**Kick-off: walking exoskeleton for gait training**

Rehabilitation clinics want to get patients with weak or paralysed legs walking again without two therapists lifting them. We will build a battery-powered lower-limb exoskeleton with powered hips and knees. The patient wears it over everyday clothes and shoes and keeps balance with crutches, while a therapist walks behind.

**Volume and money**
- 60 a year.
- Parts and assembly: at most €25,000 each.
- Tooling for the whole product: at most €15,000.

**Wearers**
- 1.60 to 1.90 m tall, up to 100 kg, hips 360 to 410 mm wide.
- Shoes up to 290 mm long and 90 mm wide at the heel.
- A therapist refits it between patients without taking it apart.

**Movement**
- Sitting down and getting up: 95° of bend at hip and knee. The hip must also swing 15° behind the body.
- A step takes 1.5 s, with the knee bending about 60°.
- The machine carries the wearer's leg. It weighs up to 16 kg and acts like 6 kg at the foot.
- It must hold a straight leg level for a moment, and must not drop it if power fails.

**Loads**
- 1,000 N on the ball of one foot.
- 400 N when the therapist catches the wearer by one handle.
- 500 N on each of two straps of the clinic's seat sling, which has 25 mm webbing and side-release buckles.

**Limits**
- 25 kg complete.
- Passes an 800 mm doorway at every setting.
- Four hours on a charge at an average of 70 W.
- Indoor use. Hard surfaces are wiped with disinfectant between patients.
- IEC 80601-2-78 applies. No single electrical fault may keep the legs powered after an emergency stop.

Processes and suppliers are open.

The designer's answer:

**What a level leg asks of the hip**

At the longest setting the sole is about 1.09 m from the hip. The wearer's leg alone asks 6 kg × 9.81 × 1.09 m = 64 N m. The machine's own leg adds roughly 41 N m, so I plan for about 105 N m, to be confirmed by weighing. Walking needs far less. The drive therefore needs a modest continuous torque and a high short peak.

**A flat drive that fits beside the thigh**

A strain wave gear of size 25, 161:1 with its circular spline as output, takes 123 N m at its peak. The obvious layout puts motor and brake in line with it. Those two are 38 mm long. At the widest setting the upright legs would then span up to 660 mm at the knees instead of 584, and stand out where the crutches are planted.

I put the motor beside the gear instead and join them with a toothed belt, 25 to 30 teeth. The housing stays 62 mm wide, and the belt adds a step of 1.2, for 193:1 in all. At 70% efficiency a 0.30 N m motor gives 0.30 × 193 × 0.7 = 40.5 N m continuously, which I rate at 40. In line it would give only 34. The peak is set at 120 N m by the gear.

A spring-applied brake of 0.62 N m on the motor shaft holds 0.62 × 193 = 120 N m without power. A guarded button on the back releases it.

The output hub stands in a fork, between the gear's crossed roller bearing and a 40 × 52 × 7 ball bearing in the inner plate. A lug on the hub meets the ends of a slot in that plate: 120 N m at 32 mm is 3.75 kN.

Hips and knees share this drive. Apart from mirrored plates, only the inner plates and the turning bands differ, and the hip has two slip discs. Its stops lie at other angles, and it also carries the leg's cable.

**Ankles without motors**

Driven ankles would add about 1.15 kg of gear, motor, brake and driver at each foot, before any housing. With a 25 kg limit I leave them out. Each ankle turns on a 10 mm pin, 25° down and 15° up.

With 1,000 N on the ball, 150 mm ahead of the pin, the forward stop takes 150 N m. At 50 mm behind the pin that is 3 kN. It goes into a hardened M8 screw in a steel block, and the screw also sets the stop. The foot bracket that presses on it is 5 mm hardened stainless steel.

A spring lifts the toe in the swing. Compressed 21 mm at 3.1 N/mm and acting at 43 mm, it gives 2.8 N m with the foot level, but only 1.8 at 10° up. Foot, shoe and sole need an estimated 1.7, so they must be weighed, and the spring made stronger if need be.

**Fitting one machine to many bodies**

Every setting but the hip's tilt is made without tools, mostly with cam levers.

- **Thigh, 370 to 490 mm.** Two slides, 36 × 5 mm, lie flush in the side plates and still overlap by 59 mm at the longest. One M8 lever clamps both with about 8 kN. At a friction of 0.15 two faces hold 2.4 kN, against 1 kN from the foot.
- **Knee to floor, 450 to 620 mm.** A rail slides on the shank bar under two levers.
- **Pelvis.** The crossbeam has two telescoping tubes, 62 mm apart. A single round tube would turn under the hip's torque unless it were keyed. The pair takes 120 N m as 1.9 kN on each tube. At the widest setting 83 mm of each tube still sits on its core.
- **Back height, 90 mm.** Two knobs clamp a slotted plate.

**Cuffs sized by the peak torque**

The shank cuff sits 146 mm below the knee, so 120 N m pushes it with 820 N. Its bar must reach round behind the calf, up to 150 mm sideways: 123 N m in a 16 × 2 tube is 447 MPa. Aluminium 7075 would be close to yield. Hardened 42CrMo4 yields at about 900 MPa.

The thigh cuff takes 120 / 0.224 = 536 N at the shortest thigh. Its 8 mm arm of 7075 sees 140 MPa beside the slot.

**Handles and sling**

A therapist pulling 400 N at the top of the grip, 131 mm above the root, puts 230 MPa into the handle's thread undercut. Aluminium 7075 yields at about 500.

The sling straps hang from an 8 mm bar of the same alloy, 77 mm outside its screws. At 500 N, pulled down and 30° forward, a 6 mm bar would see about 270 MPa at the screw hole. That is 570 / 270 = 2.1 times under breaking, and a part that carries a patient needs 2.5. At 8 mm it is at least 2.1 × 8 / 6 = 2.8.

**No moulds at 60 a year**

The tooling limit decides the covers. There are nineteen different printed shapes. Even at €2,000 a mould they would cost €38,000. They are printed in PA12, and their bosses and ribs need no draft.

The back's shield is large and smooth, so it is vacuum-formed in ABS over one tool. Printed ribs bonded under it carry the screws.

- **Side plates, back frame and centre block** are milled from 6061. The hubs, arms, slides and sole plates are milled from 7075.
- **Flat plates** are laser-cut, and the cuff shells are cut and rolled.
- **Shafts, outer beam tubes and handles** are turned, and the core tubes are sawn from stock.
- **Webbing and foam** are cut flat, then sewn, glued, riveted or screwed on.

Gears, motors, brakes, drivers, encoders, belts, packs, levers and buckles are bought.

**Power, and a stop that one fault must not defeat**

Two packs of 25.55 V and 8.55 Ah lie in the back and hold 437 Wh. They nearly fill the length below the main board, so their cells lie three deep, and the shield is deep enough for packs of 59 mm. Each leg has its own 30 A fuse and relay. The emergency button on the right handle has two contacts. One drops the relays. The other cuts the drivers' safe-torque-off inputs and closes the brakes, so a stuck relay does not keep a leg moving.

The leg's cable runs through the lower crossbeam tube, with a slack loop in the end housing for the width setting. It then winds as a flat spiral round the hip bearing, which follows the hip's 129° without pulling on a plug. A wavy cord spans the thigh's gap to the knee.

**Assembly and service**

Motor and gear are built as units and laid on the outer plate with the belt. Hub, driver, posts and covers follow, and the inner plate closes the fork. Two slides join the hip and knee housings.

Each complete leg hangs on its hip arm by two shoulder screws and one plug, so it can be exchanged whole. The lower leg comes off at the knee with two knurled screws. The belt is inspected through a window under the side cover.

**Check against the brief**

- **Stature: met for average build, not shown for others.** A 1.90 m wearer of average build needs about 466 mm of thigh and 587 mm from knee to floor. The limits are 490 and 620, which leaves 24 mm for long thighs and 33 mm for long shanks; shank bars 30 mm shorter would leave only 3. A 1.60 m wearer needs about 392 and 500, and the shortest settings are 370 and 450. Other proportions, and the back's 90 mm, must be checked against body tables.
- **Hips 360 to 410 mm: met.** There are 320 to 460 mm between the housings, and 292 to 432 between the clamping nuts.
- **Shoes: met.** 320 mm long and 100 mm wide at the heel, for shoes of 290 and 90.
- **Refitting without dismantling: met** with levers and knobs. Hip tilt needs a key.
- **Bend: met.** 108° at the hip, 112° at the knee, 21° behind the body, against 95°, 95° and 15°.
- **Step in 1.5 s: to be tested.** Bending and straightening by 60° within 1.2 s takes 100°/s on average and about 160 at the peak. The drive is planned for 180.
- **Getting up: to be tested.** Two knees give 240 N m at peak, so the feet must be drawn well back and the crutches must help.
- **Level leg: to be tested.** About 105 N m is under the peak but far over the rated 40, so the motor holds it for seconds only. Then, and whenever power fails, the brake must take over.
- **100 kg wearer, foot, handle and sling loads: to be tested.** The sections worked out above stay below yield, and the sling's bar is 2.8 times under breaking, but the foot bracket's bending has still to be worked out, and the whole load path has to be proved on the first unit. The sling's 25 mm buckles fit, but the strength of our acetal ones isn't known: the supplier must confirm at least 2.5 × 500 = 1,250 N.
- **25 kg: missed.** My estimate is 29.6 kg. The four gears alone weigh 3.6 kg, and the packs' third layer of cells 0.7. A question for the buyer: may it weigh 30 kg, or shall we work out whether carbon-fibre parts, which the model doesn't have, can save 4.6 kg, and at what cost?
- **Doorway: met.** The shank's clamp lever is outermost: 292 + 20 for width + 35 for tilt = 347 mm a side, about 700 in all, of 800.
- **Four hours: met.** They take 4 × 70 = 280 Wh. Packs that have faded to 80% still give 437 × 0.8 = 350 Wh, which leaves 70 in reserve for releasing the brakes. With cells only two deep they would hold 291 Wh, or 4.2 h when new, and ageing would soon use up that margin.
- **Wiping: to be tested.** Metal is mostly anodised and covers are plastic, but the knitted pads cannot be wiped like them. They need washable covers, which aren't in the model yet.
- **IEC 80601-2-78 and the single-fault stop: to be tested.** A risk analysis must first go through the faults of board, button and drivers one by one.
- **€25,000 and €15,000: not costed.** Shared drives serve the first, and printing and milling the second, but both need quotes before release.

One more compromise: neither the toe spring's preload nor the toe-down stop can be set.

design.py (build123d, millimetres) builds the pieces and their assembly, and ends with product, the parts list, where each made piece names the folder of its shop programs. Its other words: bodies: what moves as one, the first standing still; joins: how the copies of a body hold; joints: a tree, each at 0 in the pose drawn; stops: copies that meet at the end of a range; couples: gears, screws, belts and cables; springs: their two ends; cables: drawn only; order: each copy with the way it comes from, and how far; show: about six seconds of the product at work; slings: cloth or cord fast to two bodies; carries: the load of its use; yearly: how many are made in a year; spec: the ratings, loads, sizes and flows of such a product; drives: what moves each axis; tools: tool points with their payload; balances: it walks, flies, swims or balances. Part 1 of 4:

FILE: design.py
"""ExoAtlet II lower-limb exoskeleton: two driven hips, two driven knees, sprung ankles and clamped body-fit settings."""
import math
from collections import defaultdict
from contextlib import contextmanager
from functools import cache

from build123d import *


# ---- Skeleton. The wearer faces +y.
LEG_X, KNEE_Z, ANKLE_Z = 241, 590, 104
THIGH, THIGH_MIN, THIGH_MAX = 435, 370, 490
HIP_Z = KNEE_Z + THIGH
HIP_RANGE, KNEE_RANGE, ANKLE_RANGE = (-21, 108), (-2, 112), (-25, 15)
TILT_RANGE, EVERSION = (-4, 3), 5
WIDTH_RANGE, BACK_RANGE, SHANK_RANGE = (-50, 20), (-68, 22), (-140, 30)
THIGH_CUFF_RANGE, CUFF_BAR_SHIFT, SHANK_CUFF_RANGE = (0, 50), 40, (-18, 12)
BACK_LEAN, HIP_ARM_ANGLE, SHANK_LEAN = 9, 48, 3
HIP_DROP, HIP_AHEAD = 53, 170  # from the middle of the crossbeam, along and square to the back

# ---- Drive housing: origin on the joint's axis at the outer face, X along the thigh, Y forward, Z inward.
WIDTH, PLATE, SKIN = 62, 15, 2.5
INNER = WIDTH - PLATE
HEAD_R, REACH, FRONT, REAR, REAR_R = 67, 184, 68, 48, 19
PLATE_FRONT, PLATE_REAR, COVER_WALL = 62, 28, 2
SLIDE_Y, SLIDE_W, SLIDE_T, SLIDE_START, SLIDE_OUT = 40, 36, 5, 4, 181
SLIDE_SCREWS = [(x, SLIDE_Y) for x in (78, 116, 176)]
LENGTH_STUD, CUFF_STUD, CUFF_PIN, NUT_PIN, STUD_HOLE = (134, SLIDE_Y), (146, 5), (146, -9), (168, 5), 8.4
POSTS, POST_D, POST_SEAT = [(60, 46), (160, 50), (138, -20)], 12, 1.5
FRONT_BOSSES, REAR_BOSSES, BOSS_SUNK = [(97, 53), (176, 53)], [(68, -23), (176, -22)], 3.5
PLUG_X, JACK_SCREWS, ENCODER_SCREWS = 27, [(-22, -10), (-49, -13)], [(0, -11), (0, 11)]
SIDE_COVER_T, SIDE_COVER_SCREWS = 1, [(43, -12), (50, 14), (107, 12)]
HEAD_STEP, SEAM = (-2, 14), 0.6  # corner of the shallow step in the head's front quarter; depth and width of the seams that show
GUARD_X, GUARD_T, GUARD_SCREWS = 22, 2.5, (-11, 0, 11)
CORD_D, CORD_Y, CORD_WAVE, CORD_CLIP_X = 6, -38.5, 18, 96  # the wavy cord from hip to knee
GEAR_Z, GEAR_D, GEAR_FLANGE, GEAR_L, SPLINE_D = 17, 110, 17, 22, 84  # hat-type strain wave gear, size 25
GEAR_PCD, SPLINE_PCD, WAVE_PCD, WAVE_Z, GEAR_RATIO = 102, 76, 30, 31, 161  # flexspline fixed, circular spline turns
HUB_Z = GEAR_Z + GEAR_L
HUB_TOP, HUB_NECK, JOURNAL_Z, JOURNAL_D, JOURNAL_W = 46, 36, 47.5, 40, 7  # bearing 6808
NECK_Z, NECK_R, NECK_FILLET = HUB_Z - 2, GEAR_D / 2 + 0.5, 3  # the hub's neck passes over the low heads of the gear's screws
HUB_WINDOW = [(-76, 0), (-62, 0)]  # the cable's way through the hub ends short of the neck's fillet
SEAT_686, SEAT_688, SEAT_6808 = 13.01, 16.01, 52.015  # H7: the outer rings slide in, the inner rings are pressed on
END_FLOAT = 0.2  # one seat of each pair is deeper, so that tolerances cannot preload the bearings
# A lug of the hub meets the ends of a slot in the inner plate, metal on metal: 3.75 kN and 90 MPa at the peak torque
STOP_R, STOP_W, STOP_DEPTH, LUG_ARC, OVERTRAVEL = 32, 8, 6, 5, 0.5
# The leg's cable is a power twin, 3.4 x 6.8, with a signal ribbon, 1.5 x 7.5, lying loose on it: 5 x 7.5 in all, in ways of 7 x 9.4 or more.
# In the hip 540 of it stand on edge as a clock spring of 1.55 to 1.9 turns, between the bearing's boss and a fin of the band, with 8.5 between two slip discs.
# Where it moves it bends no tighter than R40, 12 x the twin's thickness, and has slack for 170 degrees, of which the hip uses 131
TWIN_T, RIBBON_T, CABLE_WAY, LOOP_BOSS_R, FIN_R, LOOP_FLOOR, SLIP_T, SLIP_GAP = 3.4, 5, 9.4, 37.5, 62.3, 55.5, 0.5, 62
FIN_ARC, LOOP_JAW, LOOP_ANCHOR = (208, 512), 228, 160  # the cable's outer end is gripped on the band, its inner end on the boss
BAND_R, BAND_WEB_Z, BAND_SCREW_PCD = 65.5, 42, 98
MOTOR_X, BELT_Z, BELT_W, BELT_PITCH, MOTOR_TEETH, GEAR_TEETH = 101.2, 7.5, 6, 3, 25, 30  # belt GT3 285-3MGT
MOTOR_D, MOTOR_BOLT, STATOR_D, STACK_Z, STACK_L = 55, 22, 50, 22.5, 8  # frameless motor 50 x 8
BELL_Z, BRAKE_Z, BRAKE_L, BRAKE_BOLT, SHAFT_END, SHAFT_FLAT = 37, 39.5, 14, 21, 50, 3.3
MOTOR_BEARINGS, MOTOR_HOLE = (16, 33.5), 5  # the motor shifts 0.5 each way on its screws to tension the belt
MOTOR_BOLTS = [(a * MOTOR_BOLT, b * MOTOR_BOLT) for a in (-1, 1) for b in (-1, 1)]
DRIVER_AT, DRIVER_BOLT = (165, 17), 20

# ---- Socket that couples a drive's output to the hip arm or the shank; distances from the joint's axis.
SOCKET_FROM, SOCKET_TO, SOCKET_W, TENON_W, SOCKET_PLATE = 69, 106, 55, 48, 4
TENON_Z, LAP_Z = 21, 34
TENON_PLAY = 0.1  # on each face: a tenon is 12.8 thick, and the gap between hub and cheek 13 +-0.1
SOCKET_Z = (WIDTH - SOCKET_W) / 2
SOCKET_BOLTS, SHOULDER_D, SHOULDER_L = [(-83, -14), (-83, 14)], 10, 40  # shoulder screws in reamed holes carry the torque
SOCKET_KEEPERS = [(-99, -11), (-99, 11)]  # keep the socket on the hub
SOCKET_SCREWS, SOCKET_SCREW_Z = (-93, -101), 21

# ---- Shank: origin at the socket's lower face, X outward, Y forward, Z up along the bar.
BAR_T, BAR_L, SHANK_STUDS, BAR_SLOT = 20, 264, (-226, -250), (-188, -212)
RAIL_TOP, RAIL_END, RAIL_W, RAIL_WEB = -173, -402, 56, 5
CLAMP_DROP, CLAMP_BORE_Z, CLAMP_T, CLAMP_W, CLAMP_STUD = 39, 11, 23, 30, 15
CLAMP_BOLTS = [(a * CLAMP_STUD, b * 10) for a in (-1, 1) for b in (-1, 1)]
RAIL_SLOPE, RAIL_COVER_SCREWS = [(-24, RAIL_TOP), (-38, -287)], [(-24.5, -218), (-27.5, -243), (-30.5, -268)]
# The knee's peak torque is 820 N at the cuff: 450 MPa in the hardened steel tube, which yields at 900.
CUFF_BAR_D, CUFF_BAR_WALL, CUFF_BAR_R, CUFF_BAR_FRONT, CUFF_BAR_END, STOP_PIN_D = 16, 2, 30, 23, 87, 3
CUFF_BAR_Y = -CLAMP_W / 2 - CUFF_BAR_SHIFT - CUFF_BAR_R

# ---- Ankle: origin on its axis, X forward, Y up, Z outward.
ANKLE_X, CORE_T, CORE_HALF, CHEEK_T = 184, 12, 22, 6
EVERSION_PIN, EVERSION_STUD = 30, 72  # the stud goes through, and draws both cheeks of the rail onto the core
SPUR_TOP, SPUR_TIP, SPUR_SCREWS, SPUR_PLATE_T = (-46, 62.5), (-70, -4), (43, 59), 3
CORE_BOLTS, SPUR_BOLTS, SPUR_FRONT, CHEEK_END = [(12, 59), (-12, 59), (12, 41), (-12, 41)], [(-50.5, 35), (-63.5, -8)], -29, -34
ANKLE_BOLTS, WASHER_T = CORE_BOLTS + SPUR_BOLTS, 0.8
# At push-off 1000 N on the ball of the foot put 150 N m on the forward stop. The crown of the bracket's tail lies across the flat, hardened end of the limit screw:
# 3.1 kN, 1060 MPa in the line of contact. The screw's steel block stands on two dowels through both cheeks
BALL_Y = 150
LIMIT_AT, LIMIT_D, LIMIT_L, LIMIT_TURNS, LIMIT_BLOCK, LIMIT_DOWEL = (-50, -27), 8, 30, 10.5, (32, 12), 10
TAIL_TOP, TAIL_END, CROWN_AT, CROWN_R = 5, -56, (-49, 13), 20
# The toe spring stands on a rocker in a notch of the tail. It lifts with 2.8 N m when level and 1.8 at 10 degrees up; foot, shoe and sole weigh 1.7.
# In walking its shot-peened wire works between 390 and 830 MPa
SPRING_D, SPRING_WIRE, SPRING_COILS, SPRING_FREE, SPRING_L, SPRING_LEAN = 11.6, 1.5, 16, 71, 50, 5
ROCKER_AT, ROCKER_R, ROCKER_SPIGOT = (-42, 8.5), 5, 7
BRACKET_T, BRACKET_R, BRACKET_REACH, BRACKET_FLANGE = 5, 8, 40, (-8, 54)

# ---- Sole: origin under the plate, below the ankle; X outward, Y forward. It takes a shoe 320 long and 100 wide at the heel, EU 45.
FOOT_X, TREAD_T, SOLE_T = 121, 6, 14
SOLE_HEEL, SOLE_TOE, HEEL_HALF, BALL_HALF = -81, 244, 52.5, 60
CUP_WALL, CUP_FLOOR, HEEL_CUP_TO, TOE_CAP_FROM = 2.5, 3, -14, 220  # the cups' floors lie flush in the plate
HEEL_SCREWS, TOE_SCREWS = [(-15, -47), (15, -47)], [(-14, 227), (14, 227)]
# Under the deck a solid beam runs from the bracket to the toe: 90 MPa with the load on the ball
DECK_T, SOLE_RIB, SOLE_RIBS = 1.5, 2, (HEEL_SCREWS[0][1], 18, 54, 96, 124, BALL_Y, 186)
SOLE_BEAM = [(53, -13), (53, 52), (44, 58), (6, 150), (1, 244), (-1, 244), (-3, 150), (8, 96), (9, 47), (31, 4), (31, -13)]
SOLE_SCREWS = [(x, y) for x in (31, 46) for y in (-1, 47)]
FOOT_STRAPS = {"Instep": (77, HEEL_HALF, 38, 96), "Toe": (168, BALL_HALF, 40, 62)}  # place, half width, radius of the shoulders, height
FOOT_RIVETS, FOOT_RIVET_Z, STRAP_END = {1: (-8, 8), -1: (0,)}, 7.5, 11  # through the rim: two for the webbing, one for the ladder strap
TREAD_NOTCHES, TREAD_RIM = 28, 14
TREAD_WINDOWS = [(-39, -22), (-6, 89), (103, 117), (131, 142), (160, 179), (193, 211)]  # clear of the plate's ribs, but for the long one, which spans two of them

# ---- Cuffs: outer radius, flat at the back, slanted flat, flat at the side, height, pitch of the straps.
THIGH_CUFF, SHANK_CUFF = (36, 42, 16, 70, 112, 66), (35, 36, 16, 60, 106, 60)
# As drawn, at their rearmost, the cuffs clear each other over the knee's whole range; the thigh cuffs pass each other at the narrowest width.
THIGH_CUFF_X, THIGH_CUFF_Y, SHANK_CUFF_X, FRONT_PAD_H = 123, -62, 122, 156
FORK, SCALLOP = (36, 12), (114, 22)  # diameter and depth of the notches between the strap tabs, and behind the knee
CUFF_ARM_T, CUFF_ARM_H, CUFF_ARM_BOLTS = 8, 36, [(x, y) for x in (-11, 11) for y in (-11, 11)]
SHANK_SHELL_BOLTS = [(y, -x) for x, y in CLAMP_BOLTS]
SHELL_T, PAD_T, SEWN_T, WEBBING_T, TAPE_T, SPACER_CLOTH_T = 3, 8, 5, 2, 0.5, 4
RIVET_HOLE, WIDE_WASHER_T = 4.2, 1
# A webbing strap carries each ratchet buckle, and a toothed ladder strap from the other side runs through it.
# Inside their pads the thigh cuffs close from 400 to 600 round (drawn at 455), and the shank cuffs from 340 to 470 (drawn at 416).
BUCKLE_RIVET, BUCKLE_BASE, BUCKLE_PLATE, BUCKLE_SLOT, UNDERLAP, PAWL_X = 10, 6.5, 2, 11, 12, -10
LADDER_W, LADDER_TAIL, LADDER_LIFT, TOOTH_W, TOOTH_PITCH, TEETH, THIGH_TEETH = 22, 76, WEBBING_T + BUCKLE_BASE, 14, 4, range(-18, 23), range(-39, 23)
# No rivet goes through a cuff's webbing: each end turns round a bar, of its buckle or of a triangle ring, and is box-stitched to itself over one and a half widths or more.
CUFF_WEBBING, RING_WEBBING, RING_WIRE, SEAM_GAP = 25, 38, 3, 0.1

# ---- Back: origin in the middle of the crossbeam, X to the right, Y up along the back, Z rearward.
BLOCK_X, BLOCK_TOP, BLOCK_END, BLOCK_FRONT, BLOCK_REAR, NOTCH_X = 92, 48, -100, -17, 22, 27
CLAMP_PLATE_T, WIDTH_STUD, SCALE_PLAY = 8, (64, -88), 0.08
CLAMP_GAP = 1.2  # one stroke of a cam springs the plate across this gap, 2.6 kN on each scale bar; it is drawn flat
CLAMP_PLATE_SCREWS = [(x, 41) for x in (-62, -22, 22, 62)]
ROLLER_Y, ROLLER_Z, ROLLER_D, ROLLER_AXLE = -73, 13.8, 44, 8
KEEPER_AT, KEEPER_Z = (35, ROLLER_Y - 8), 17.5  # a washer keeps each end of the roller in its slot
TUBE_Y, TUBE_D, SLEEVE_D, TUBE_START, SLEEVE_X, CORE_D, CORE_WALL, CORE_L = 31, 25, 28, 62, 173, 18, 3, 330
TUBE_END, TUBE_PIN_X = 233, 226  # the tubes are bonded and pinned in the end block's sleeves
TUBE_HOLE_X, SCALE_START, SCALE_W, SCALE_T, SCALE_PIN_X, SCALE_PIN_Z, SCALE_SCREWS = 135, 58, 24, 5, 87, -0.5, (229, 252)
END_X, END_TO, END_FRONT, END_TOP = 220, 260, -20, 47
TILT_X, TILT_BOLT, ARM_X, ARM_T = 246, 19, 231, 30
ARM_LID_SCREWS, ARM_FLOOR, LEG_SOCKET_Z = [(36, -52), (-4, -67)], 3, -41
DRUM_R, DRUM_WALL, DRUM_TO, DRUM_SEAM_X, CAP_D = 57, 2, 288, 232, 72
CAP_ANGLE, CAP_TURN, CAP_LUGS, CAP_BORE_R = 110, 30, (60, 180, 300), 33  # bayonet
DRUM_LOOP_X = 274  # slack of the leg's cable
DRUM_INNER_SCREWS, DRUM_OUTER_SCREWS = [(-8, -8), (8, -8)], [(-8, -1), (8, -1)]
HANDLE_X, HANDLE_D, HANDLE_TOP, BUTTON_Y, GRIP = 244, 25, 180, 213, (70, 178)
STRAP_BAR_Y, STRAP_BAR_T, STRAP_BAR_SCREW, STRAP_STUDS = -53, 8, 76, (111, 153)
FRAME_FRONT, FRAME_FLOOR, FRAME_RIM, FRAME_FOOT, FRAME_WALL = -3, -1, 31, 10, 3
FRAME_BOLTS, FRAME_BOLT_Z = (-80, -42, 42, 80), 16.5
SHIELD_T, SHIELD_RIBS, RIB_LEG_X, RIB_PAD_Z = 2.5, (73, 366), 60, 2
SHIELD_EDGE = [(0, -3), (102, 12), (110, 150), (100, 380), (0, 387)]
SHIELD_CROWN, SHIELD_CROSS_R = [(-20, 86.5), (190, 79.5), (400, 64)], 555
SCOOP_AT, SCOOP_R, SCOOP_FLANK, SCOOP_DEPTH = (370, 143), 292, 9, 5
PACK, PACK_AT, PACK_CLAMP_X, PACK_BOSS_Z = (72, 135, 59), (44, 152), 92, 20
BOARD, BOARD_Y, BOARD_Z, FUSE_AT = (150, 92), 275, 5, (48, -11)
BOARD_HOLES = [(x, y) for x in (-70, 0, 70) for y in (-41, 41)]
PACK_PLUG, LEG_PLUG, BUS_PLUG, BUTTON_PLUG = (63, -2), (15, -37), (34, -39), (50, -39)
PANEL_PLUG, RELEASE_PLUG, COMPUTER_PLUG = (68, 16), (-68, 30), (20, 39)
COMPUTER_Y, COMPUTER_HOLES = 343, [(x, y) for x in (-29, 29) for y in (-11.5, 11.5)]
PANEL_Y, PANEL_Z, RELEASE_Y, VENTS = 186, 16, 204, range(264, 321, 8)  # power button, charging socket, brake release button and vents
KNOB_AT, UPPER_T, UPPER_TOP, UPPER_RAIL = (112, 354), 2.5, 477, (86, 94)
UPPER_SCREWS = [(-60, 466), (60, 466)]
CORSET_Y, CORSET_H, CORSET_PLATE_T, CORSET_SCREWS = 118, 136, 2, [(-28, 73), (28, 73), (0, 170)]
# The belly straps are pulled tight through a buckle on each side of the corset: 780 to 1220 round.
BELLY_Z, BELLY_Y, BELLY_STRAPS, SLIDER_X, PAD_STRAP_X, PAD_STRAP, PAD_SLIDER_Y = -279, 98, (78, 156), 75, 48, (-140, 188), 124
BUCKLE_HALF, BUCKLE_LAP, BUCKLE_BAR, BUCKLE_BAR_D = 30, 16, 20, 4  # side-release buckles: sewn on at one end, with a ladder lock at the other
SHOULDER_AT, SHOULDER_TILT, SHOULDER_RIVET, ANCHOR_Y, ANCHOR_SCREW_X = (92, 450), 11, 7, 216, 90

# ---- Standard parts
PITCH = {2.5: 0.45, 3: 0.5, 4: 0.7, 5: 0.8, 6: 1, 8: 1.25, 12: 1, 16: 1.5}  # fine from M12
TIGHT = {5: 4.97, 6: 5.97, 10: 9.97}  # reamed for pressed m6 dowels
CLEAR = {2.5: 2.9, 3: 3.4, 4: 4.5, 5: 5.5, 6: 6.6, 8: 9}
HEADS = {"ISO4762": {2.5: (4.5, 2.5, 2), 3: (5.5, 3, 2.5), 4: (7, 4, 3), 5: (8.5, 5, 4), 6: (10, 6, 5), 8: (13, 8, 6)},
         "ISO7380": {2.5: (4.7, 1.4, 1.5), 3: (5.7, 1.65, 2), 4: (7.6, 2.2, 2.5), 5: (9.5, 2.75, 3), 6: (10.5, 3.3, 4), 8: (14, 4.4, 5)},
         "ISO10642": {3: (6.72, 1.86, 2), 4: (8.96, 2.48, 2.5), 5: (11.2, 3.1, 3)}}

# ---- Bent strips: thickness, width, corner radius, middle flat, then (outer radius, angle, flat) outward on both sides.
# A last size makes it a one-sided strip that starts so far from the middle; a last list gives the other side bends of its own.
def sewn_loop(seam):
    """The runs of a webbing that turns outward round a bar, and comes down on itself for the seam."""
    loop, knee, slope = WEBBING_T + BUCKLE_BAR_D / 2, 10, 20
    sin, cos = math.sin(math.radians(slope)), math.cos(math.radians(slope))
    return [(loop, -180 - slope, (BUCKLE_BAR_D - SEAM_GAP - (loop + knee - WEBBING_T) * (1 - cos)) / sin), (knee, slope, seam)]


def cuff_strips(name, r, back, slant, side, height, pitch):
    pad_r, step = r - SHELL_T, BUCKLE_BAR_D - SEAM_GAP
    strap_r, tail_r = pad_r + WEBBING_T, pad_r + 2 * WEBBING_T + SEAM_GAP
    front = back / 2 - BUCKLE_SLOT
    to_buckle = [(strap_r, 45, slant), (strap_r, 45, front), doubled(front - step, -180), (tail_r, -45, slant + step * math.sqrt(2)), (tail_r, -45, 4)]
    return {f"{name} shell": (SHELL_T, height - 8, 5, back, [(r, 45, slant)]),
            f"{name} rear pad": (PAD_T, height, 10, back, [(pad_r, 45, slant), (pad_r, 45, 24)]),
            f"{name} front pad": (SEWN_T, FRONT_PAD_H, 10, back, [(pad_r, 45, slant), (pad_r, 45, 24)]),
            f"{name} strap": (WEBBING_T, CUFF_WEBBING, 2, side, to_buckle, sewn_loop(1.6 * CUFF_WEBBING))}


def thigh_ladder(r, back, slant, side, *_):
    """Moulded curved. One end is sewn to the ring's strap; the long tail lies on the webbing."""
    under = 2 * WEBBING_T + SEAM_GAP
    return WEBBING_T, LADDER_W, 6, back, [(r - SHELL_T + under + WEBBING_T, 45, flat) for flat in (slant, side + LADDER_LIFT - under - 15)]


def shank_ladder(r, back, slant, side, *_):
    """Moulded curved, with an eye for its rivet."""
    return WEBBING_T, LADDER_W, 6, back, [(r + WEBBING_T, 45, flat) for flat in (slant, side + LADDER_LIFT - SHELL_T, slant)], [(r + WEBBING_T, 45, slant), (r + WEBBING_T, 10, 8)]


def foot_strips(name, y, half, r, height):
    crown, drop = 2 * (half + WEBBING_T - r), height - r + SOLE_T - FOOT_RIVET_Z + STRAP_END
    return {f"{name} strap": (WEBBING_T, 38, 5, crown, [(r, 90, drop)], -UNDERLAP),
            f"{name} ladder strap": (WEBBING_T, LADDER_W, 5, crown, [(r, 90, drop + LADDER_LIFT)], -LADDER_TAIL)}


def doubled(tail, angle=180):
    """The run of a webbing that turns back round a bar."""
    return WEBBING_T + BUCKLE_BAR_D / 2, angle, tail


def shell_holes(sizes, bolts):
    """Holes (x, y, d) in the middle flat, and holes (distance from either end, y, d)."""
    _, _, slant, _, _, pitch = sizes
    return [(x, y, CLEAR[5]) for x, y in bolts], [*((slant / 2, s * pitch / 2, RIVET_HOLE) for s in (-1, 1)), (FORK[1] - FORK[0] / 2, 0, FORK[0])]


STRIPS = {**cuff_strips("Thigh", *THIGH_CUFF), **cuff_strips("Shank", *SHANK_CUFF),
          "Thigh ladder strap": thigh_ladder(*THIGH_CUFF), "Shank ladder strap": shank_ladder(*SHANK_CUFF),
          "Ring strap": (WEBBING_T, RING_WEBBING, 2, THIGH_CUFF[3], sewn_loop(1.5 * RING_WEBBING), -THIGH_CUFF[3] / 2),
          **foot_strips("Instep", *FOOT_STRAPS["Instep"]), **foot_strips("Toe", *FOOT_STRAPS["Toe"]),
          "Corset": (SPACER_CLOTH_T, CORSET_H, 16, 132, [(110, 90, 72)]),
          "Belly strap": (WEBBING_T, 38, 6, 172, [(92, 90, 4), doubled(100, -180)]),
          "Belly pad": (SEWN_T, 195, 20, 172, [(60, 35, 24)]),
          "Pad band": (TAPE_T, 25, 2, 172, [(60 + TAPE_T, 35, 24)]),
          "Sacral pad": (PAD_T, 50, 18, 120, [(90, 45, 36)]),
          "Shoulder strap": (SPACER_CLOTH_T, 50, 12, 24, [(62, 85, 16), (135, 95, 26), (110, 55, 20)], -12),
          "Shoulder webbing": (WEBBING_T, 25, 4, 30, [(6, 90, 99), (30, -35, 14), doubled(80)], -15),
          "Chest strap": (WEBBING_T, 20, 4, 60, [doubled(60)], -122),
          "Hanger strap": (WEBBING_T, 25, 4, 68, [doubled(28)])}
STRIP_HOLES = {"Thigh shell": shell_holes(THIGH_CUFF, CUFF_ARM_BOLTS), "Shank shell": shell_holes(SHANK_CUFF, SHANK_SHELL_BOLTS),
               "Shank ladder strap": ([], [(SHANK_CUFF[2] / 2, 0, RIVET_HOLE)]),
               **dict.fromkeys(("Instep strap", "Toe strap"), ([(BUCKLE_RIVET, 0, RIVET_HOLE)], [(STRAP_END, y, RIVET_HOLE) for y in FOOT_RIVETS[1]])),
               **dict.fromkeys(("Instep ladder strap", "Toe ladder strap"), ([], [(STRAP_END, 0, RIVET_HOLE)])),
               "Shoulder strap": ([(SHOULDER_RIVET, 0, RIVET_HOLE)], []),
               # The shield's lower screws are reached through the corset.
               "Corset": ([(x, y - CORSET_Y, CLEAR[4]) for x, y in CORSET_SCREWS] + [(s * RIB_LEG_X, SHIELD_RIBS[0] - CORSET_Y, 10) for s in (-1, 1)], [])}
HANGER_ANGLE, HANGER_T, HANGER_SLOT = 14, 3, (20, 25)

X, Y, Z = Vector(1, 0, 0), Vector(0, 1, 0), Vector(0, 0, 1)
ADD, CUT, KEEP = Mode.ADD, Mode.SUBTRACT, Mode.INTERSECT


# ================================================================ Features
def turn(point, angle):
    c, s = math.cos(math.radians(angle)), math.sin(math.radians(angle))
    return point[0] * c - point[1] * s, point[0] * s + point[1] * c


def bolt_circle(d, count, start=0):
    return [turn((d / 2, 0), start + 360 * k / count) for k in range(count)]


def on(z, spots=((0, 0),)):
    return [(x, y, z) for x, y in spots]


def both_sides(half):
    return [*half, *((-p[0], *p[1:]) for p in reversed(half) if p[0])]


def outline(*corners):
    """A flat face through corners (x, y) or (x, y, radius)."""
    edges, ends = [], []
    for before, here, after in zip(corners[-1:] + corners[:-1], corners, corners[1:] + corners[:1]):
        p, r = Vector(*here[:2]), here[2] if len(here) > 2 else 0
        a, b = (Vector(*before[:2]) - p).normalized(), (Vector(*after[:2]) - p).normalized()
        half = math.radians(a.get_angle(b)) / 2
        ends.append((p + a * (r / math.tan(half)), p + b * (r / math.tan(half))))
        if r:
            edges.append(Edge.make_three_point_arc(ends[-1][0], p + (a + b).normalized() * (r / math.sin(half) - r), ends[-1][1]))
    edges += [Edge.make_line(a[1], b[0]) for a, b in zip(ends, ends[1:] + ends[:1]) if (a[1] - b[0]).length > 1e-6]
    face = Face(Wire.combine(edges)[0])
    return face if face.normal_at().Z > 0 else -face


def prism(sketch, z0, z1, mode=ADD, plane=Plane.XY):
    extrude([plane.offset(z0) * face for face in sketch.faces()], z1 - z0, dir=plane.z_dir, mode=mode)


def block(x0, x1, y0, y1, z0, z1, r=0, mode=ADD, plane=Plane.XY):
    prism(outline((x0, y0, r), (x1, y0, r), (x1, y1, r), (x0, y1, r)), z0, z1, mode, plane)


def slot(a, b, width, z0, z1, mode=CUT, plane=Plane.XY):
    along = (Vector(*b) - Vector(*a)).normalized() * (width / 2)
    across = Z.cross(along)
    corners = [Vector(*a) - along - across, Vector(*b) + along - across, Vector(*b) + along + across, Vector(*a) - along + across]
    prism(outline(*((p.X, p.Y, width / 2) for p in corners)), z0, z1, mode, plane)


def arc_slot(centre, radius, angles, width, z0, z1, mode=CUT):
    with BuildSketch() as sketch:
        with BuildLine(mode=Mode.PRIVATE):
            path = CenterArc(centre, radius, angles[0], angles[1] - angles[0])
        SlotArc(path, width)
    prism(sketch.sketch, z0, z1, mode)


def sector(r0, r1, angles, z0, z1, mode=ADD, plane=Plane.XY):
    section = Rot(Z=angles[0]) * (Plane.XZ * outline((r0, z0), (r1, z0), (r1, z1), (r0, z1)))
    add(plane * Solid.revolve(section, angles[1] - angles[0], Axis.Z), mode=mode)


def rod(d, z0, z1, spots=((0, 0),), mode=ADD, plane=Plane.XY):
    add([plane * Solid.make_cylinder(d / 2, z1 - z0, Plane((x, y, z0))) for x, y in spots], mode=mode)


def turned(*profile, mode=ADD):
    """Revolves corners (radius, z) about Z."""
    revolve(Plane.XZ * outline(*profile), Axis.Z, mode=mode)


def hole(d, depth, spots, way=-Z):
    add([Solid.make_cylinder(d / 2, depth, Plane(p, z_dir=way)) for p in spots], mode=CUT)


def mouth(d, size, spots, way=-Z):
    add([Solid.make_cone(d / 2 + size, d / 2, size, Plane(p, z_dir=way)) for p in spots], mode=CUT)


def seat(d, depth, spots, way=-Z):
    """A fitting bore with its lead-in."""
    hole(d, depth, spots, way)
    mouth(d, 0.4, spots, way)


def dowel_hole(d, depth, spots, way=-Z):
    seat(TIGHT[d], depth, spots, way)
    hole(d - 0.2, depth + 0.6, spots, way)


def tapped(d, depth, spots, way=-Z):
    """A blind thread, with the core drilled on past it."""
    hole(d, depth, spots, way)
    hole(d - PITCH[d], depth + 1.6 * PITCH[d], spots, way)


def countersunk(d, depth, spots, way=-Z):
    hole(CLEAR[d], depth, spots, way)
    mouth(CLEAR[d], (HEADS["ISO10642"][d][0] - CLEAR[d]) / 2, spots, way)


def bevel(part, z, size):
    """Chamfers the outer edge of the largest flat face at height z."""
    face = max((f for f in part.faces().filter_by(Plane.XY) if abs(f.center().Z - z) < 1e-4), key=lambda f: f.area)
    chamfer(face.outer_wire().edges(), size)


def ticks(marks, z0, z1, plane=Plane.XY):
    """Engraved scale marks, each (x0, x1, y0, y1)."""
    faces = [outline((x0, y0, 0.6), (x1, y0, 0.6), (x1, y1, 0.6), (x0, y1, 0.6)) for x0, x1, y0, y1 in marks]
    prism(Compound(faces), z0, z1, CUT, plane)


def mirrored(piece, plane=Plane.XZ):
    with BuildPart() as part:
        add(piece)
        mirror(about=plane, mode=Mode.REPLACE)
    return part.part


def strip_stations(thickness, middle, runs):
    """Point (x, z) on the underside and heading at the start, middle and end of each bend, and at the end of its flat."""
    p, heading, stations = Vector(middle / 2, 0), 0, []
    for radius, angle, flat in runs:
        arm = radius if angle > 0 else thickness - radius
        centre = p + Vector(*turn((0, arm), heading))
        bend = [(centre - Vector(*turn((0, arm), heading + angle * f)), heading + angle * f) for f in (0, 0.5, 1)]
        heading += angle
        p = bend[2][0] + Vector(*turn((flat, 0), heading))
        stations.append([*bend, (p, heading)])
    return stations


def strip_ends(name, back):
    """Both places on a strip's outer face that lie `back` from its ends, each with the way into the strip."""
    thickness, _, _, middle, runs, *_ = STRIPS[name]
    p, heading = strip_stations(thickness, middle, runs)[-1][-1]
    p, way = p - Vector(*turn((back, 0), heading)), turn((0, 1), heading)
    return [(Vector(s * p.X, 0, p.Y), Vector(s * way[0], 0, way[1])) for s in (1, -1)]


def strip_at(name, distance):
    """Point (x, z) on the underside and heading, so far from the middle along the blank of a strip that bends one way."""
    thickness, _, _, middle, runs, *_ = STRIPS[name]
    left, passed = distance - middle / 2, []
    for radius, angle, flat in runs:
        if left > 0:
            arc = math.radians(angle) * (radius - thickness / 2)
            passed.append((radius, angle * min(1, left / arc), min(flat, max(0, left - arc))))
            left -= arc + flat
    return strip_stations(thickness, middle, passed)[-1][-1] if passed else (Vector(distance, 0), 0)


def strip_side(thickness, width, corner, middle, runs, start=0):
    stations, edges = strip_stations(thickness, middle, runs), []
    face_at = lambda station, t: station[0] + Vector(*turn((0, t), station[1]))
    for t in (0, thickness):
        edges.append(Edge.make_line((start, t), (middle / 2, t)))
        for a, b, c, d in ([face_at(s, t) for s in run] for run in stations):
            edges += [Edge.make_three_point_arc(a, b, c), Edge.make_line(c, d)]
    last = stations[-1][-1]
    edges += [Edge.make_line((start, 0), (start, thickness)), Edge.make_line(face_at(last, 0), face_at(last, thickness))]
    tip = face_at(last, thickness / 2)
    with BuildPart() as side:
        prism(Face(Wire.combine(edges)[0]), -width / 2, width / 2, plane=Plane.XZ)
        fillet([e for e in side.edges() if math.hypot(e.center().X - tip.X, e.center().Z - tip.Y) < 1e-3], corner)
    return side.part


def strip(thickness, width, corner, middle, runs, other=()):
    """A strip that lies on XY in its middle and is rolled up at its sides."""
    one_sided = isinstance(other, (int, float))
    add(strip_side(thickness, width, corner, middle, runs, other if one_sided else 0))
    if not one_sided:
        add(mirrored(strip_side(thickness, width, corner, middle, other or runs), Plane.YZ))


# ================================================================ Drive housing
def plate_outline(grow=0):
    with BuildSketch() as sketch:
        Circle(HEAD_R + grow)
        add(outline((0, -PLATE_REAR - grow), (REACH, -PLATE_REAR - grow), (REACH, PLATE_FRONT), (0, PLATE_FRONT)))
        add(outline((-8, FRONT + 2), (0, PLATE_FRONT, 4), (HEAD_R, PLATE_FRONT), (HEAD_R, FRONT + 2)), mode=CUT)
        fillet([v for v in sketch.vertices() if abs(v.Y + PLATE_REAR + grow) < 1e-3 and 0 < v.X < HEAD_R], 4 - grow)
    return sketch.sketch


def plate_outside(z, way):
    """What both side plates have, measured from the face that shows: slide groove, stud holes, post and cover screws."""
    floor, half = z + way.Z * SLIDE_T, SLIDE_W / 2 + 0.1
    block(SLIDE_START - 1, REACH + 10, SLIDE_Y - half, SLIDE_Y + half, *sorted((z, floor)), 6, CUT)
    for pocket in ((69, 91, 48, 59), (104, 151, 49, 59)):
        block(*pocket, *sorted((floor + way.Z * 2, z + way.Z * PLATE)), 4.2, CUT)
    hole(STUD_HOLE, PLATE, on(z, [LENGTH_STUD, CUFF_STUD]), way)
    countersunk(5, PLATE, on(floor, POSTS[:2]), way)
    seat(POST_D, POST_SEAT, on(z + way.Z * PLATE, [*POSTS, LENGTH_STUD]), -way)
    hole(CLEAR[3], PLATE, on(z, FRONT_BOSSES + REAR_BOSSES), way)
    hole(6.2, BOSS_SUNK, on(floor, FRONT_BOSSES) + on(z, REAR_BOSSES), way)


def side_cover_outline(play=0, past=0):
    front, rear = SLIDE_Y - SLIDE_W / 2 - 0.3 + past, -PLATE_REAR - play
    edge = [(62, rear, 3), (62, rear - past), (REACH + past, rear - past)] if past else [(REACH, rear, 1)]
    return outline((44 - play, front, 1), (44 - play, 4, 10), (37 - play, -8, 6), (37 - play, -16, 6), (48 - play, rear, 6), *edge, (REACH + past, front, 1))


@cache
def make_outer_plate_a():
    well_d, way, ring_r, ring_w, ledge = 88, 17.5, 61, 6.6, 6
    head = [(-38, way, 6), (-38, -way, 6), (-18, -37, 6), (18, -37, 6)]
    tail = [(129, -way, 3.2), (129, -11, 3), (147, -11, 3), (147, -25, 4.2), (169, -25, 4.2), (169, -9, 4.2), (154, -9, 3), (154, way, 6)]
    with BuildPart() as part:
        prism(plate_outline(), 0, PLATE)
        bevel(part, 0, 1)
        prism(side_cover_outline(0.3, 8), 0, SIDE_COVER_T, CUT)
        block(-HEAD_R - 10, HEAD_STEP[0], HEAD_STEP[1], HEAD_R + 10, 0, SEAM, 8, CUT)
        # Well under the gear, belt way and pockets
        rod(well_d, SLIDE_T + 2, PLATE, mode=CUT)
        prism(outline(*head, (38, -way), *tail), ledge, PLATE, CUT)
        prism(outline(*head, (38, -way, 6), (38, way, 6)), SKIN, ledge, CUT)
        prism(outline((56, -way, 3.2), *tail, (113, way, 3.2), (113, 7, 3), (101, 7, 3), (101, way, 3.2), (56, way, 3.2)), SKIN, ledge, CUT)
        block(59, 87, 1.5 - way, way - 1.5, 0, SKIN, 6, CUT)  # the belt is inspected and plucked through here
        prism(outline((85, 0), (117, 0), (117, 34, 4), (110, 34), (110, 46, 6), (85, 46, 6)), SLIDE_T + 2, PLATE, CUT)
        block(58, 74, 0, 37, SLIDE_T + 2, PLATE, 6, CUT)
        rod(10, SLIDE_T + 2, PLATE, bolt_circle(GEAR_PCD, 12, 15)[1:-1], CUT)
        block(129, 154, 0, 32, SLIDE_T + 2, PLATE, 6, CUT)
        arc_slot((0, 0), ring_r, (102, 324), ring_w, SKIN, PLATE)
        rod(12, SKIN, PLATE, [(GEAR_PCD / 2, 0)])
        rod(20, SKIN, BELT_Z - 1)
        rod(7, SKIN, ledge, JACK_SCREWS[:1])
        seat(SEAT_686, 5 + END_FLOAT, on(BELT_Z - 1))  # bearing 686
        hole(10, PLATE, on(PLATE))
        hole(9.5, PLATE, [(PLUG_X, 0, PLATE)])
        tapped(4, 7.1, on(PLATE, bolt_circle(GEAR_PCD, 12) + [(MOTOR_X + x, y) for x, y in MOTOR_BOLTS]))
        tapped(3, 6, on(PLATE, [(DRIVER_AT[0], DRIVER_AT[1] + s * DRIVER_BOLT) for s in (-1, 1)]))
        hole(3, SLIDE_T + 2, on(0, SIDE_COVER_SCREWS + JACK_SCREWS), Z)
        plate_outside(0, Z)
        hole(CLEAR[5], PLATE, on(PLATE, POSTS[2:]))
        hole(5, PLATE, on(PLATE, SLIDE_SCREWS))
    return part.part


def make_outer_plate_b():
    return mirrored(make_outer_plate_a())


def make_side_cover():
    with BuildPart() as part:
        prism(side_cover_outline(), 0, SIDE_COVER_T)
        for d, spots in ((3, SIDE_COVER_SCREWS), (5, POSTS[2:]), (6, [CUFF_STUD])):
            hole(CLEAR[d], SIDE_COVER_T, on(SIDE_COVER_T, spots))
    return part.part


def inner_plate(part, hub_angles, room_d, room_floor, groove):
    """hub_angles: how the hub stands at both ends of the joint's range; room: the well round the bearing's boss; groove: the radii of its deeper part."""
    floor, deep = WIDTH - SLIDE_T - 2, WIDTH - 3
    rear = [(76, -17), (84, -25, 6), (120, -25, 6), (129, -14, 6), (129, -2.5, 3), (153, -2.5, 3), (153, -24, 4.2), (169, -24, 4.2), (169, -15, 3), (180, -15, 4.2)]
    prism(plate_outline(), INNER, WIDTH)
    bevel(part, WIDTH, 1)
    # Room for the cable's loop, the brake and the encoders
    rod(room_d, INNER, room_floor, mode=CUT)
    prism(outline((30, -17), *rear, (180, 33, 4.2), (30, 33)), INNER, floor, CUT)
    prism(outline((44, -17, 6), *rear, (180, 19, 4.2), (44, 19, 6)), INNER, deep, CUT)
    rod(2 * LOOP_BOSS_R, INNER, room_floor)
    arc_slot((0, 0), sum(groove) / 2, (108, 360), groove[1] - groove[0], INNER, WIDTH - SKIN)
    seat(SEAT_6808, JOURNAL_Z + JOURNAL_W + END_FLOAT - INNER, on(INNER), Z)  # bearing 6808
    rod(48, INNER, floor, mode=CUT)
    rod(34, INNER, deep, mode=CUT)
    slot((10, 0), (52, 0), 5.6, INNER, deep)
    arc_slot((0, 0), STOP_R, (min(hub_angles) - LUG_ARC - OVERTRAVEL, max(hub_angles) + LUG_ARC + OVERTRAVEL), STOP_W, INNER, INNER + STOP_DEPTH)
    countersunk(3, 3, on(WIDTH, ENCODER_SCREWS))
    countersunk(5, PLATE, on(WIDTH, POSTS[2:]))
    plate_outside(WIDTH, -Z)
    hole(5, PLATE, on(WIDTH, SLIDE_SCREWS))


@cache
def make_inner_plate_a():
    with BuildPart() as part:
        inner_plate(part, KNEE_RANGE, 119, WIDTH - SLIDE_T - 2, (LOOP_BOSS_R, FIN_R + 2))
        rod(11, INNER, WIDTH - 3, [NUT_PIN])
        dowel_hole(6, 8, on(WIDTH, [CUFF_PIN, NUT_PIN]))
    return part.part


@cache
def make_hip_inner_plate_a():
    with BuildPart() as part:
        inner_plate(part, [HIP_ARM_ANGLE - angle for angle in HIP_RANGE], 2 * FIN_R + 4, LOOP_FLOOR, (LOOP_BOSS_R + 3.5, FIN_R - 3.5))
        block(-5, 26, 50, FRONT, INNER, LOOP_FLOOR, mode=CUT)  # the fin passes under the front cover
        # The cable is potted behind a jaw in a bay of the boss, and leaves by the groove behind the slip disc, twin and ribbon flat side by side
        arc_slot((0, 0), LOOP_BOSS_R, (LOOP_ANCHOR - 38, LOOP_ANCHOR + 55), 15, INNER, WIDTH - SKIN)
        arc_slot((0, 0), LOOP_BOSS_R - 1, (LOOP_ANCHOR - 8, LOOP_ANCHOR + 8), 2, INNER, WIDTH - SKIN, ADD)
        slot((48, -16), (66, -2), 16, INNER, WIDTH - SKIN)
    return part.part


def make_hip_inner_plate_b():
    return mirrored(make_hip_inner_plate_a())


def make_inner_plate_b():
    return mirrored(make_inner_plate_a())


def post(bore):
    length, r = INNER - PLATE + 2 * POST_SEAT, POST_D / 2 - 0.03
    with BuildPart() as part:
        turned((0, 0), (r - 0.5, 0), (r, 0.5), (r, length - 0.5), (r - 0.5, length), (0, length))
        hole(bore, length, on(length))
    return part.part


def make_post():
    return post(5)


def make_length_sleeve():
    """Carries the thigh lever's 8 kN from plate to plate."""
    return post(STUD_HOLE)


def make_cuff_sleeve():
    """Carries the cuff lever's 4 kN between the floors of the two pockets"""
    low, high, spigot, r = SKIN, WIDTH - 3, 1.3, STUD_HOLE / 2 - 0.05
    with BuildPart() as part:
        turned((3.1, low - spigot), (r - 0.3, low - spigot), (r, low - spigot + 0.3), (r, low), (6, low), (6, high), (r, high), (r, high + spigot - 0.3), (r - 0.3, high + spigot), (3.1, high + spigot))
    return part.part


def cover_bosses(spots):
    """Pillars between the side plates, with pilot holes for tapping screws"""
    rod(7.5, PLATE, INNER, spots)
    hole(2.3, INNER - PLATE, on(INNER, spots))


def cover_rib(x0, x1, y0, y1):
    block(x0, x1, y0, y1, PLATE + 0.3, INNER - 0.3)


def make_front_cover():
    start, lip, edge = 2, PLATE_FRONT + 0.3, 4
    with BuildPart() as part:
        prism(outline((lip, 0), (FRONT - edge, 0, 1), (FRONT, edge, 1), (FRONT, WIDTH - edge, 1), (FRONT - edge, WIDTH, 1), (lip, WIDTH)), start, REACH, plane=Plane.YZ)
        inside = FRONT - COVER_WALL
        prism(outline((lip, 2), (inside - 3, 2), (inside, 5), (inside, WIDTH - 5), (inside - 3, WIDTH - 2), (lip, WIDTH - 2)), start, REACH - COVER_WALL, CUT, Plane.YZ)
        cover_rib(REACH - COVER_WALL, REACH, DRIVER_AT[1] + 0.2, inside)
        for x, y in FRONT_BOSSES:
            cover_rib(x - 1, x + 1, y, inside + 1)
        cover_bosses(FRONT_BOSSES)
        hole(CLEAR[2.5], COVER_WALL, [(GUARD_X, FRONT, WIDTH / 2 + z) for z in GUARD_SCREWS], -Y)
    return part.part


def make_band_guard():
    with BuildPart() as part:  # keeps clothing from being drawn in with the band
        block(-4, 5, -15, 15, 0, GUARD_T, 1.5)
        hole(2.5, GUARD_T, [(0, y, GUARD_T) for y in GUARD_SCREWS])
    return part.part


def rear_cover_section(x, r, wall, front=-20):
    return Plane.YZ.offset(x) * outline((front, wall), (front, WIDTH - wall), (wall - REAR, WIDTH - wall, r - wall), (wall - REAR, wall, r - wall))


def rear_cover_body(wall):
    """Square where it meets the head, and rounded along the thigh."""
    rows = [(40, 4), (50, 4), (58, 6), (66, 12), (74, 17), (82, REAR_R)]
    sections = [rear_cover_section(x, r, wall) for x, r in rows]
    with BuildPart() as body:
        loft(sections)
        extrude(sections[-1], REACH - wall - rows[-1][0], dir=X)
    return body.part


def rear_cover_slice(x0, x1, front, wall):
    with BuildPart() as body:
        extrude(rear_cover_section(x0, REAR_R, wall), x1 - x0, dir=X)
        block(x0, x1, front, 0, 0, WIDTH, mode=CUT)
    return body.part


def make_rear_cover():
    (near_x, near_y), (far_x, far_y) = REAR_BOSSES
    cord_spots = [(CORD_Y, WIDTH / 2 + s * CORD_WAVE) for s in (-1, 1)]
    with BuildPart() as part:
        add(rear_cover_body(0))
        add(rear_cover_body(COVER_WALL), mode=CUT)
        prism(plate_outline(0.3), -1, WIDTH + 1, CUT)
        cover_rib(REACH - COVER_WALL, REACH, -PLATE_REAR - 2, DRIVER_AT[1] - 0.2)
        cover_rib(near_x - 1, near_x + 1, 1.2 - REAR, near_y)
        cover_rib(far_x, REACH - 1, far_y - 1, far_y + 1)
        cover_bosses(REAR_BOSSES)
        # The cord passes freely through a slot in the end, too narrow for a finger, and is gripped in one of two clips
        slot(*cord_spots, CORD_D + 2, REACH - 4, REACH, plane=Plane.YZ)
        add(rear_cover_slice(CORD_CLIP_X - 2, CORD_CLIP_X + 2, CORD_Y + 0.3 * CORD_D, 1))
        hole(CORD_D, 4, [(CORD_CLIP_X - 2, *spot) for spot in cord_spots], X)
    return part.part


def make_gear_seat():
    """Centres the gear on the side plate, carries the input shaft and keeps the grease in"""
    with BuildPart() as part:
        turned((6.5, 21), (11, 21), (11, GEAR_Z), (GEAR_D / 2 + 0.03, GEAR_Z), (GEAR_D / 2 + 0.03, 19.6), (GEAR_D / 2 + 0.43, 20), (57, 20), (57, PLATE),
               (43.97, PLATE), (43.97, PLATE - 1), (41, PLATE - 1), (41, PLATE), (6.5, PLATE))
        seat(SEAT_688, 5, on(PLATE), Z)  # bearing 688
        hole(CLEAR[4], 2, on(GEAR_Z, bolt_circle(GEAR_PCD, 12)))
    return part.part

def make_output_hub():
    """Output flange with its journal, its stop lug and the tenon for the socket"""
    top, half = JOURNAL_Z + JOURNAL_W, TENON_W / 2
    side = [(0, HUB_NECK, 0), (-50, HUB_NECK, 1), (-57, half, 2.6), (-SOCKET_TO, half, 1)]
    arm = outline(*side, *((x, -y, r) for x, y, r in reversed(side)))
    with BuildPart() as part:
        prism(arm, LAP_Z, NECK_Z)
        turned((0, LAP_Z), (NECK_R, LAP_Z), (NECK_R, NECK_Z, NECK_FILLET), (0, NECK_Z), mode=CUT)
        for radius, z0, z1 in ((SPLINE_D / 2 + 2.5, NECK_Z, BAND_WEB_Z), (53, BAND_WEB_Z, HUB_TOP)):
            with BuildSketch(Plane.XY.offset(z0)) as sketch:
                Circle(radius)
                add(arm)
                fillet([v for v in sketch.vertices() if abs(abs(v.Y) - HUB_NECK) < 1e-3 and math.hypot(v.X, v.Y) < radius + 1], 2.6)
            extrude(amount=z1 - z0)
        seat(SPLINE_D + 0.06, HUB_Z - NECK_Z, on(NECK_Z), Z)
        rod(44, HUB_TOP, JOURNAL_Z)
        rod(JOURNAL_D + 0.01, JOURNAL_Z, top)  # bearing 6808, k5
        bevel(part, top, 0.5)
        rod(67.2, HUB_Z, HUB_Z + 1.15, mode=CUT)  # O-ring 64 x 1.5
        rod(32, HUB_Z, top - 4.5, mode=CUT)
        hole(6.1, 2.5, on(top))
        hole(CLEAR[4], HUB_TOP - HUB_Z, on(HUB_TOP, bolt_circle(SPLINE_PCD, 12, 15)))
        hole(7.6, 4, on(HUB_TOP, bolt_circle(SPLINE_PCD, 12, 15)))
        arc_slot((0, 0), STOP_R, (-LUG_ARC, LUG_ARC), STOP_W - 0.4, HUB_TOP, INNER + STOP_DEPTH - 0.5, ADD)
        hole(3, HUB_TOP - BAND_WEB_Z, on(HUB_TOP, bolt_circle(BAND_SCREW_PCD, 3)))
        hole(SHOULDER_D, HUB_TOP - LAP_Z, on(HUB_TOP, SOCKET_BOLTS))
        hole(4, HUB_TOP - LAP_Z, on(HUB_TOP, SOCKET_KEEPERS))
        slot((-SOCKET_TO - 5, 0), HUB_WINDOW[0], CABLE_WAY, LAP_Z, LAP_Z + 7)
        slot(*HUB_WINDOW, CABLE_WAY, LAP_Z, HUB_TOP)
        block(-65, -48, -14, 14, BAND_WEB_Z - 1, HUB_TOP, 6, CUT)
    return part.part


@cache
def make_joint_band():
    half = TENON_W / 2 + 0.4
    with BuildPart() as part:
        rod(2 * BAND_R, PLATE + 0.5, INNER - 0.5)
        rod(2 * (BAND_R - COVER_WALL), PLATE, INNER, mode=CUT)
        rod(2 * BAND_R - 2, HUB_Z, BAND_WEB_Z)  # web
        rod(SPLINE_D + 5.6, PLATE, INNER, mode=CUT)
        prism(outline((-70, -half), (-58.5, -half), (-51, -HUB_NECK - 1), (0, -HUB_NECK - 1), (0, HUB_NECK + 1), (-51, HUB_NECK + 1), (-58.5, half), (-70, half)), LAP_Z - 0.4, INNER, CUT)
        countersunk(3, 3, on(HUB_Z, bolt_circle(BAND_SCREW_PCD, 3)), Z)
    return part.part


@cache
def make_hip_band_a():
    top, jaw = LOOP_FLOOR - SLIP_T - 0.5, FIN_R - RIBBON_T
    with BuildPart() as part:  # with the fin that the cable's spiral opens against, a ledge for the slip disc and a jaw in which the cable is potted
        add(make_joint_band())
        sector(FIN_R, BAND_R - 1, FIN_ARC, BAND_WEB_Z, INNER - 0.5)
        sector(FIN_R, BAND_R - COVER_WALL, FIN_ARC, INNER - 0.5, top)
        sector(FIN_R - 2.5, FIN_R, (FIN_ARC[0] + 10, FIN_ARC[1] - 10), BAND_WEB_Z, HUB_TOP)
        sector(jaw - 2, jaw, (LOOP_JAW - 6, LOOP_JAW + 6), BAND_WEB_Z, top)
    return part.part


def make_hip_band_b():
    return mirrored(make_hip_band_a())


def make_slip_disc():
    with BuildPart() as part:  # the cable passes through its gap
        sector(LOOP_BOSS_R + 0.3, FIN_R - 0.4, (SLIP_GAP / 2, 360 - SLIP_GAP / 2), 0, SLIP_T)
    return part.part


def make_input_shaft():
    with BuildPart() as part:
        turned((0, 1.5), (2.6, 1.5), (3.002, 1.9), (3.002, BELT_Z - 1), (4.002, BELT_Z - 1), (4.002, PLATE + 5), (5, PLATE + 5), (5, WAVE_Z - 3),
               (18.5, WAVE_Z - 3), (18.5, WAVE_Z), (11.98, WAVE_Z), (11.98, WAVE_Z + 3.5), (11.5, WAVE_Z + 4), (9, WAVE_Z + 4), (9, WAVE_Z), (0, WAVE_Z))
        block(SHAFT_FLAT, 5, -5, 5, 0, PLATE - 0.5, mode=CUT)
        hole(CLEAR[3], 3, on(WAVE_Z, bolt_circle(WAVE_PCD, 4)))
    return part.part


def make_motor_shaft():
    low, high = MOTOR_BEARINGS[0] + 5, MOTOR_BEARINGS[1]
    with BuildPart() as part:
        turned((0, BELT_Z - 1), (3.6, BELT_Z - 1), (4.002, BELT_Z - 0.6), (4.002, low), (4.98, low), (4.98, high), (4.002, high), (4.002, SHAFT_END - 0.4), (3.6, SHAFT_END), (0, SHAFT_END))
        block(SHAFT_FLAT, 5, -5, 5, 0, PLATE - 0.5, mode=CUT)
        block(SHAFT_FLAT, 5, -5, 5, BRAKE_Z + 1.5, SHAFT_END, mode=CUT)
    return part.part


def motor_outline():
    """Round, with an ear for each screw."""
    with BuildSketch() as sketch:
        Circle(MOTOR_D / 2)
        for angle in (-45, 45):
            SlotCenterToCenter(2 * math.hypot(MOTOR_BOLT, MOTOR_BOLT), 10, rotation=angle)
        fillet([v for v in sketch.vertices() if abs(math.hypot(v.X, v.Y) - MOTOR_D / 2) < 1e-3 and abs(v.Y) > 1], 3.2)
    return sketch.sketch


def make_motor_housing():
    with BuildPart() as part:
        prism(motor_outline(), PLATE, BELL_Z)
        rod(STATOR_D - 1.6, PLATE + SKIN, BELL_Z, mode=CUT)
        seat(STATOR_D + 0.04, BELL_Z - STACK_Z, on(BELL_Z))
        rod(22, PLATE, MOTOR_BEARINGS[0] + 5)
        seat(SEAT_688, 5, on(MOTOR_BEARINGS[0] + 5))  # bearing 688
        hole(13, 1, on(PLATE), Z)
        hole(MOTOR_HOLE, BELL_Z - PLATE, on(BELL_Z, MOTOR_BOLTS))
        hole(4.2, 5, [(MOTOR_D / 2, 0, BELL_Z - 4.2)], -X)  # the winding's leads
    return part.part


def make_end_bell():
    with BuildPart() as part:
        prism(motor_outline(), BELL_Z, BRAKE_Z)
        rod(STATOR_D - 0.02, BELL_Z - 2, BELL_Z)
        bevel(part, BELL_Z - 2, 0.4)
        rod(22, MOTOR_BEARINGS[1], BELL_Z)
        seat(SEAT_688, 5 + END_FLOAT, on(MOTOR_BEARINGS[1]), Z)  # bearing 688
        hole(13, 1, on(BRAKE_Z))
        hole(MOTOR_HOLE, 3, on(BRAKE_Z, MOTOR_BOLTS))
        hole(3, 5, on(BRAKE_Z, bolt_circle(2 * BRAKE_BOLT, 2)))
    return part.part


def make_thigh_slide():
    near, far = (thigh - LENGTH_STUD[0] for thigh in (THIGH_MIN, THIGH_MAX))
    with BuildPart() as part:
        block(SLIDE_START, REACH + SLIDE_OUT, -SLIDE_W / 2, SLIDE_W / 2, -SLIDE_T, 0, 6)
        slot((near + 0.2, 0), (far - 0.2, 0), 8.4, -SLIDE_T, 0)
        countersunk(5, SLIDE_T, [(x, 0, 0) for x, _ in SLIDE_SCREWS])
        for x0, x1 in ((12, 68), (126, 166)):
            block(x0, x1, -12, 12, -1, 0, 6, CUT)
        marks = [(thigh - REACH, 3 if thigh % 10 else 0) for thigh in range(THIGH_MIN, THIGH_MAX + 1, 5)]
        ticks([(x - 0.6, x + 0.6, *sorted((s * (8 + short), s * 16))) for x, short in marks for s in (-1, 1)], -0.3, 0)
    return part.part


def socket_cheek(z0, z1, screw_z, bolt_hole):
    half = TENON_W / 2 + 0.1
    block(-SOCKET_TO, -SOCKET_FROM, -half, half, z0, z1, 1)
    hole(bolt_hole, z1 - z0, on(z1, SOCKET_BOLTS))
    for s in (-1, 1):
        tapped(3, 7, [(x, s * half, screw_z) for x in SOCKET_SCREWS], -s * Y)


def make_outer_cheek():
    with BuildPart() as part:
        socket_cheek(SOCKET_Z, TENON_Z, WIDTH / 2 - SOCKET_SCREW_Z, SHOULDER_D + 0.2)
        bevel(part, SOCKET_Z, 0.8)
        bevel(part, TENON_Z, 0.8)  # leads the tenon in
        prism(outline((-103, -13, 4), (-91, -13, 4), (-91, -6), (-72, -6, 4), (-72, 6, 4), (-91, 6), (-91, 13, 4), (-103, 13, 4)), SOCKET_Z + 3, TENON_Z, CUT)
    return part.part


def make_inner_cheek():
    with BuildPart() as part:
        socket_cheek(HUB_TOP, WIDTH - SOCKET_Z, WIDTH / 2 + SOCKET_SCREW_Z, 8)
        bevel(part, WIDTH - SOCKET_Z, 0.8)
        countersunk(4, WIDTH - SOCKET_Z - HUB_TOP, on(WIDTH - SOCKET_Z, SOCKET_KEEPERS))
    return part.part


def make_socket_plate():
    with BuildPart() as part:
        block(-SOCKET_TO, -SOCKET_FROM, -SOCKET_W / 2, SOCKET_W / 2, 0, SOCKET_PLATE, 2)
        countersunk(3, SOCKET_PLATE, [(x, s * SOCKET_SCREW_Z, SOCKET_PLATE) for x in SOCKET_SCREWS for s in (-1, 1)])
    return part.part


# ================================================================ Shank, ankle, foot and cuffs
def on_shank(height):
    """(x, z) in the shank's leaning frame of a point above the ankle."""
    return turn((ANKLE_X - LEG_X, ANKLE_Z + height - KNEE_Z + SOCKET_TO), SHANK_LEAN)


def make_shank_bar():
    half, face, lap, top = TENON_W / 2, BAR_T / 2, WIDTH / 2 - LAP_Z + TENON_PLAY, SOCKET_TO - SOCKET_FROM
    upright, tenon = lambda x, z: turn((x, z), SHANK_LEAN), WIDTH / 2 - TENON_Z - TENON_PLAY
    with BuildPart() as part:
        prism(outline((*upright(tenon, 0), 30), (*upright(tenon, top), 1), (*upright(lap, top), 1), (*upright(lap, -3), 10), (-face, -16, 4),
                      (-face, -BAR_L, 1), (face, -BAR_L, 3), (face, -4)), -half, half, plane=Plane.XZ)
        prism(outline(*both_sides([(8, -216, 6), (8, 5 - BAR_L, 4.2), (19, 5 - BAR_L, 4.2), (19, -62, 8)])), -face, face - 3, CUT, Plane.YZ)
        slot(*((0, z) for z in BAR_SLOT), CLEAR[5], -face, face, plane=Plane.YZ)
        hole(CLEAR[5], BAR_T, [(face, 0, z) for z in SHANK_STUDS], -X)
        bolts = [(-face, y, z - CLAMP_DROP) for z, y in CLAMP_BOLTS]
        hole(CLEAR[5], BAR_T, bolts, X)
        hole(9.5, 8, bolts, X)
        x, z = upright(face, SOCKET_TO + SOCKET_BOLTS[0][0])
        hole(SHOULDER_D, face - lap, [(x, y, z) for _, y in SOCKET_BOLTS], Plane.XZ.from_local_coords(upright(-1, 0)))
    return part.part
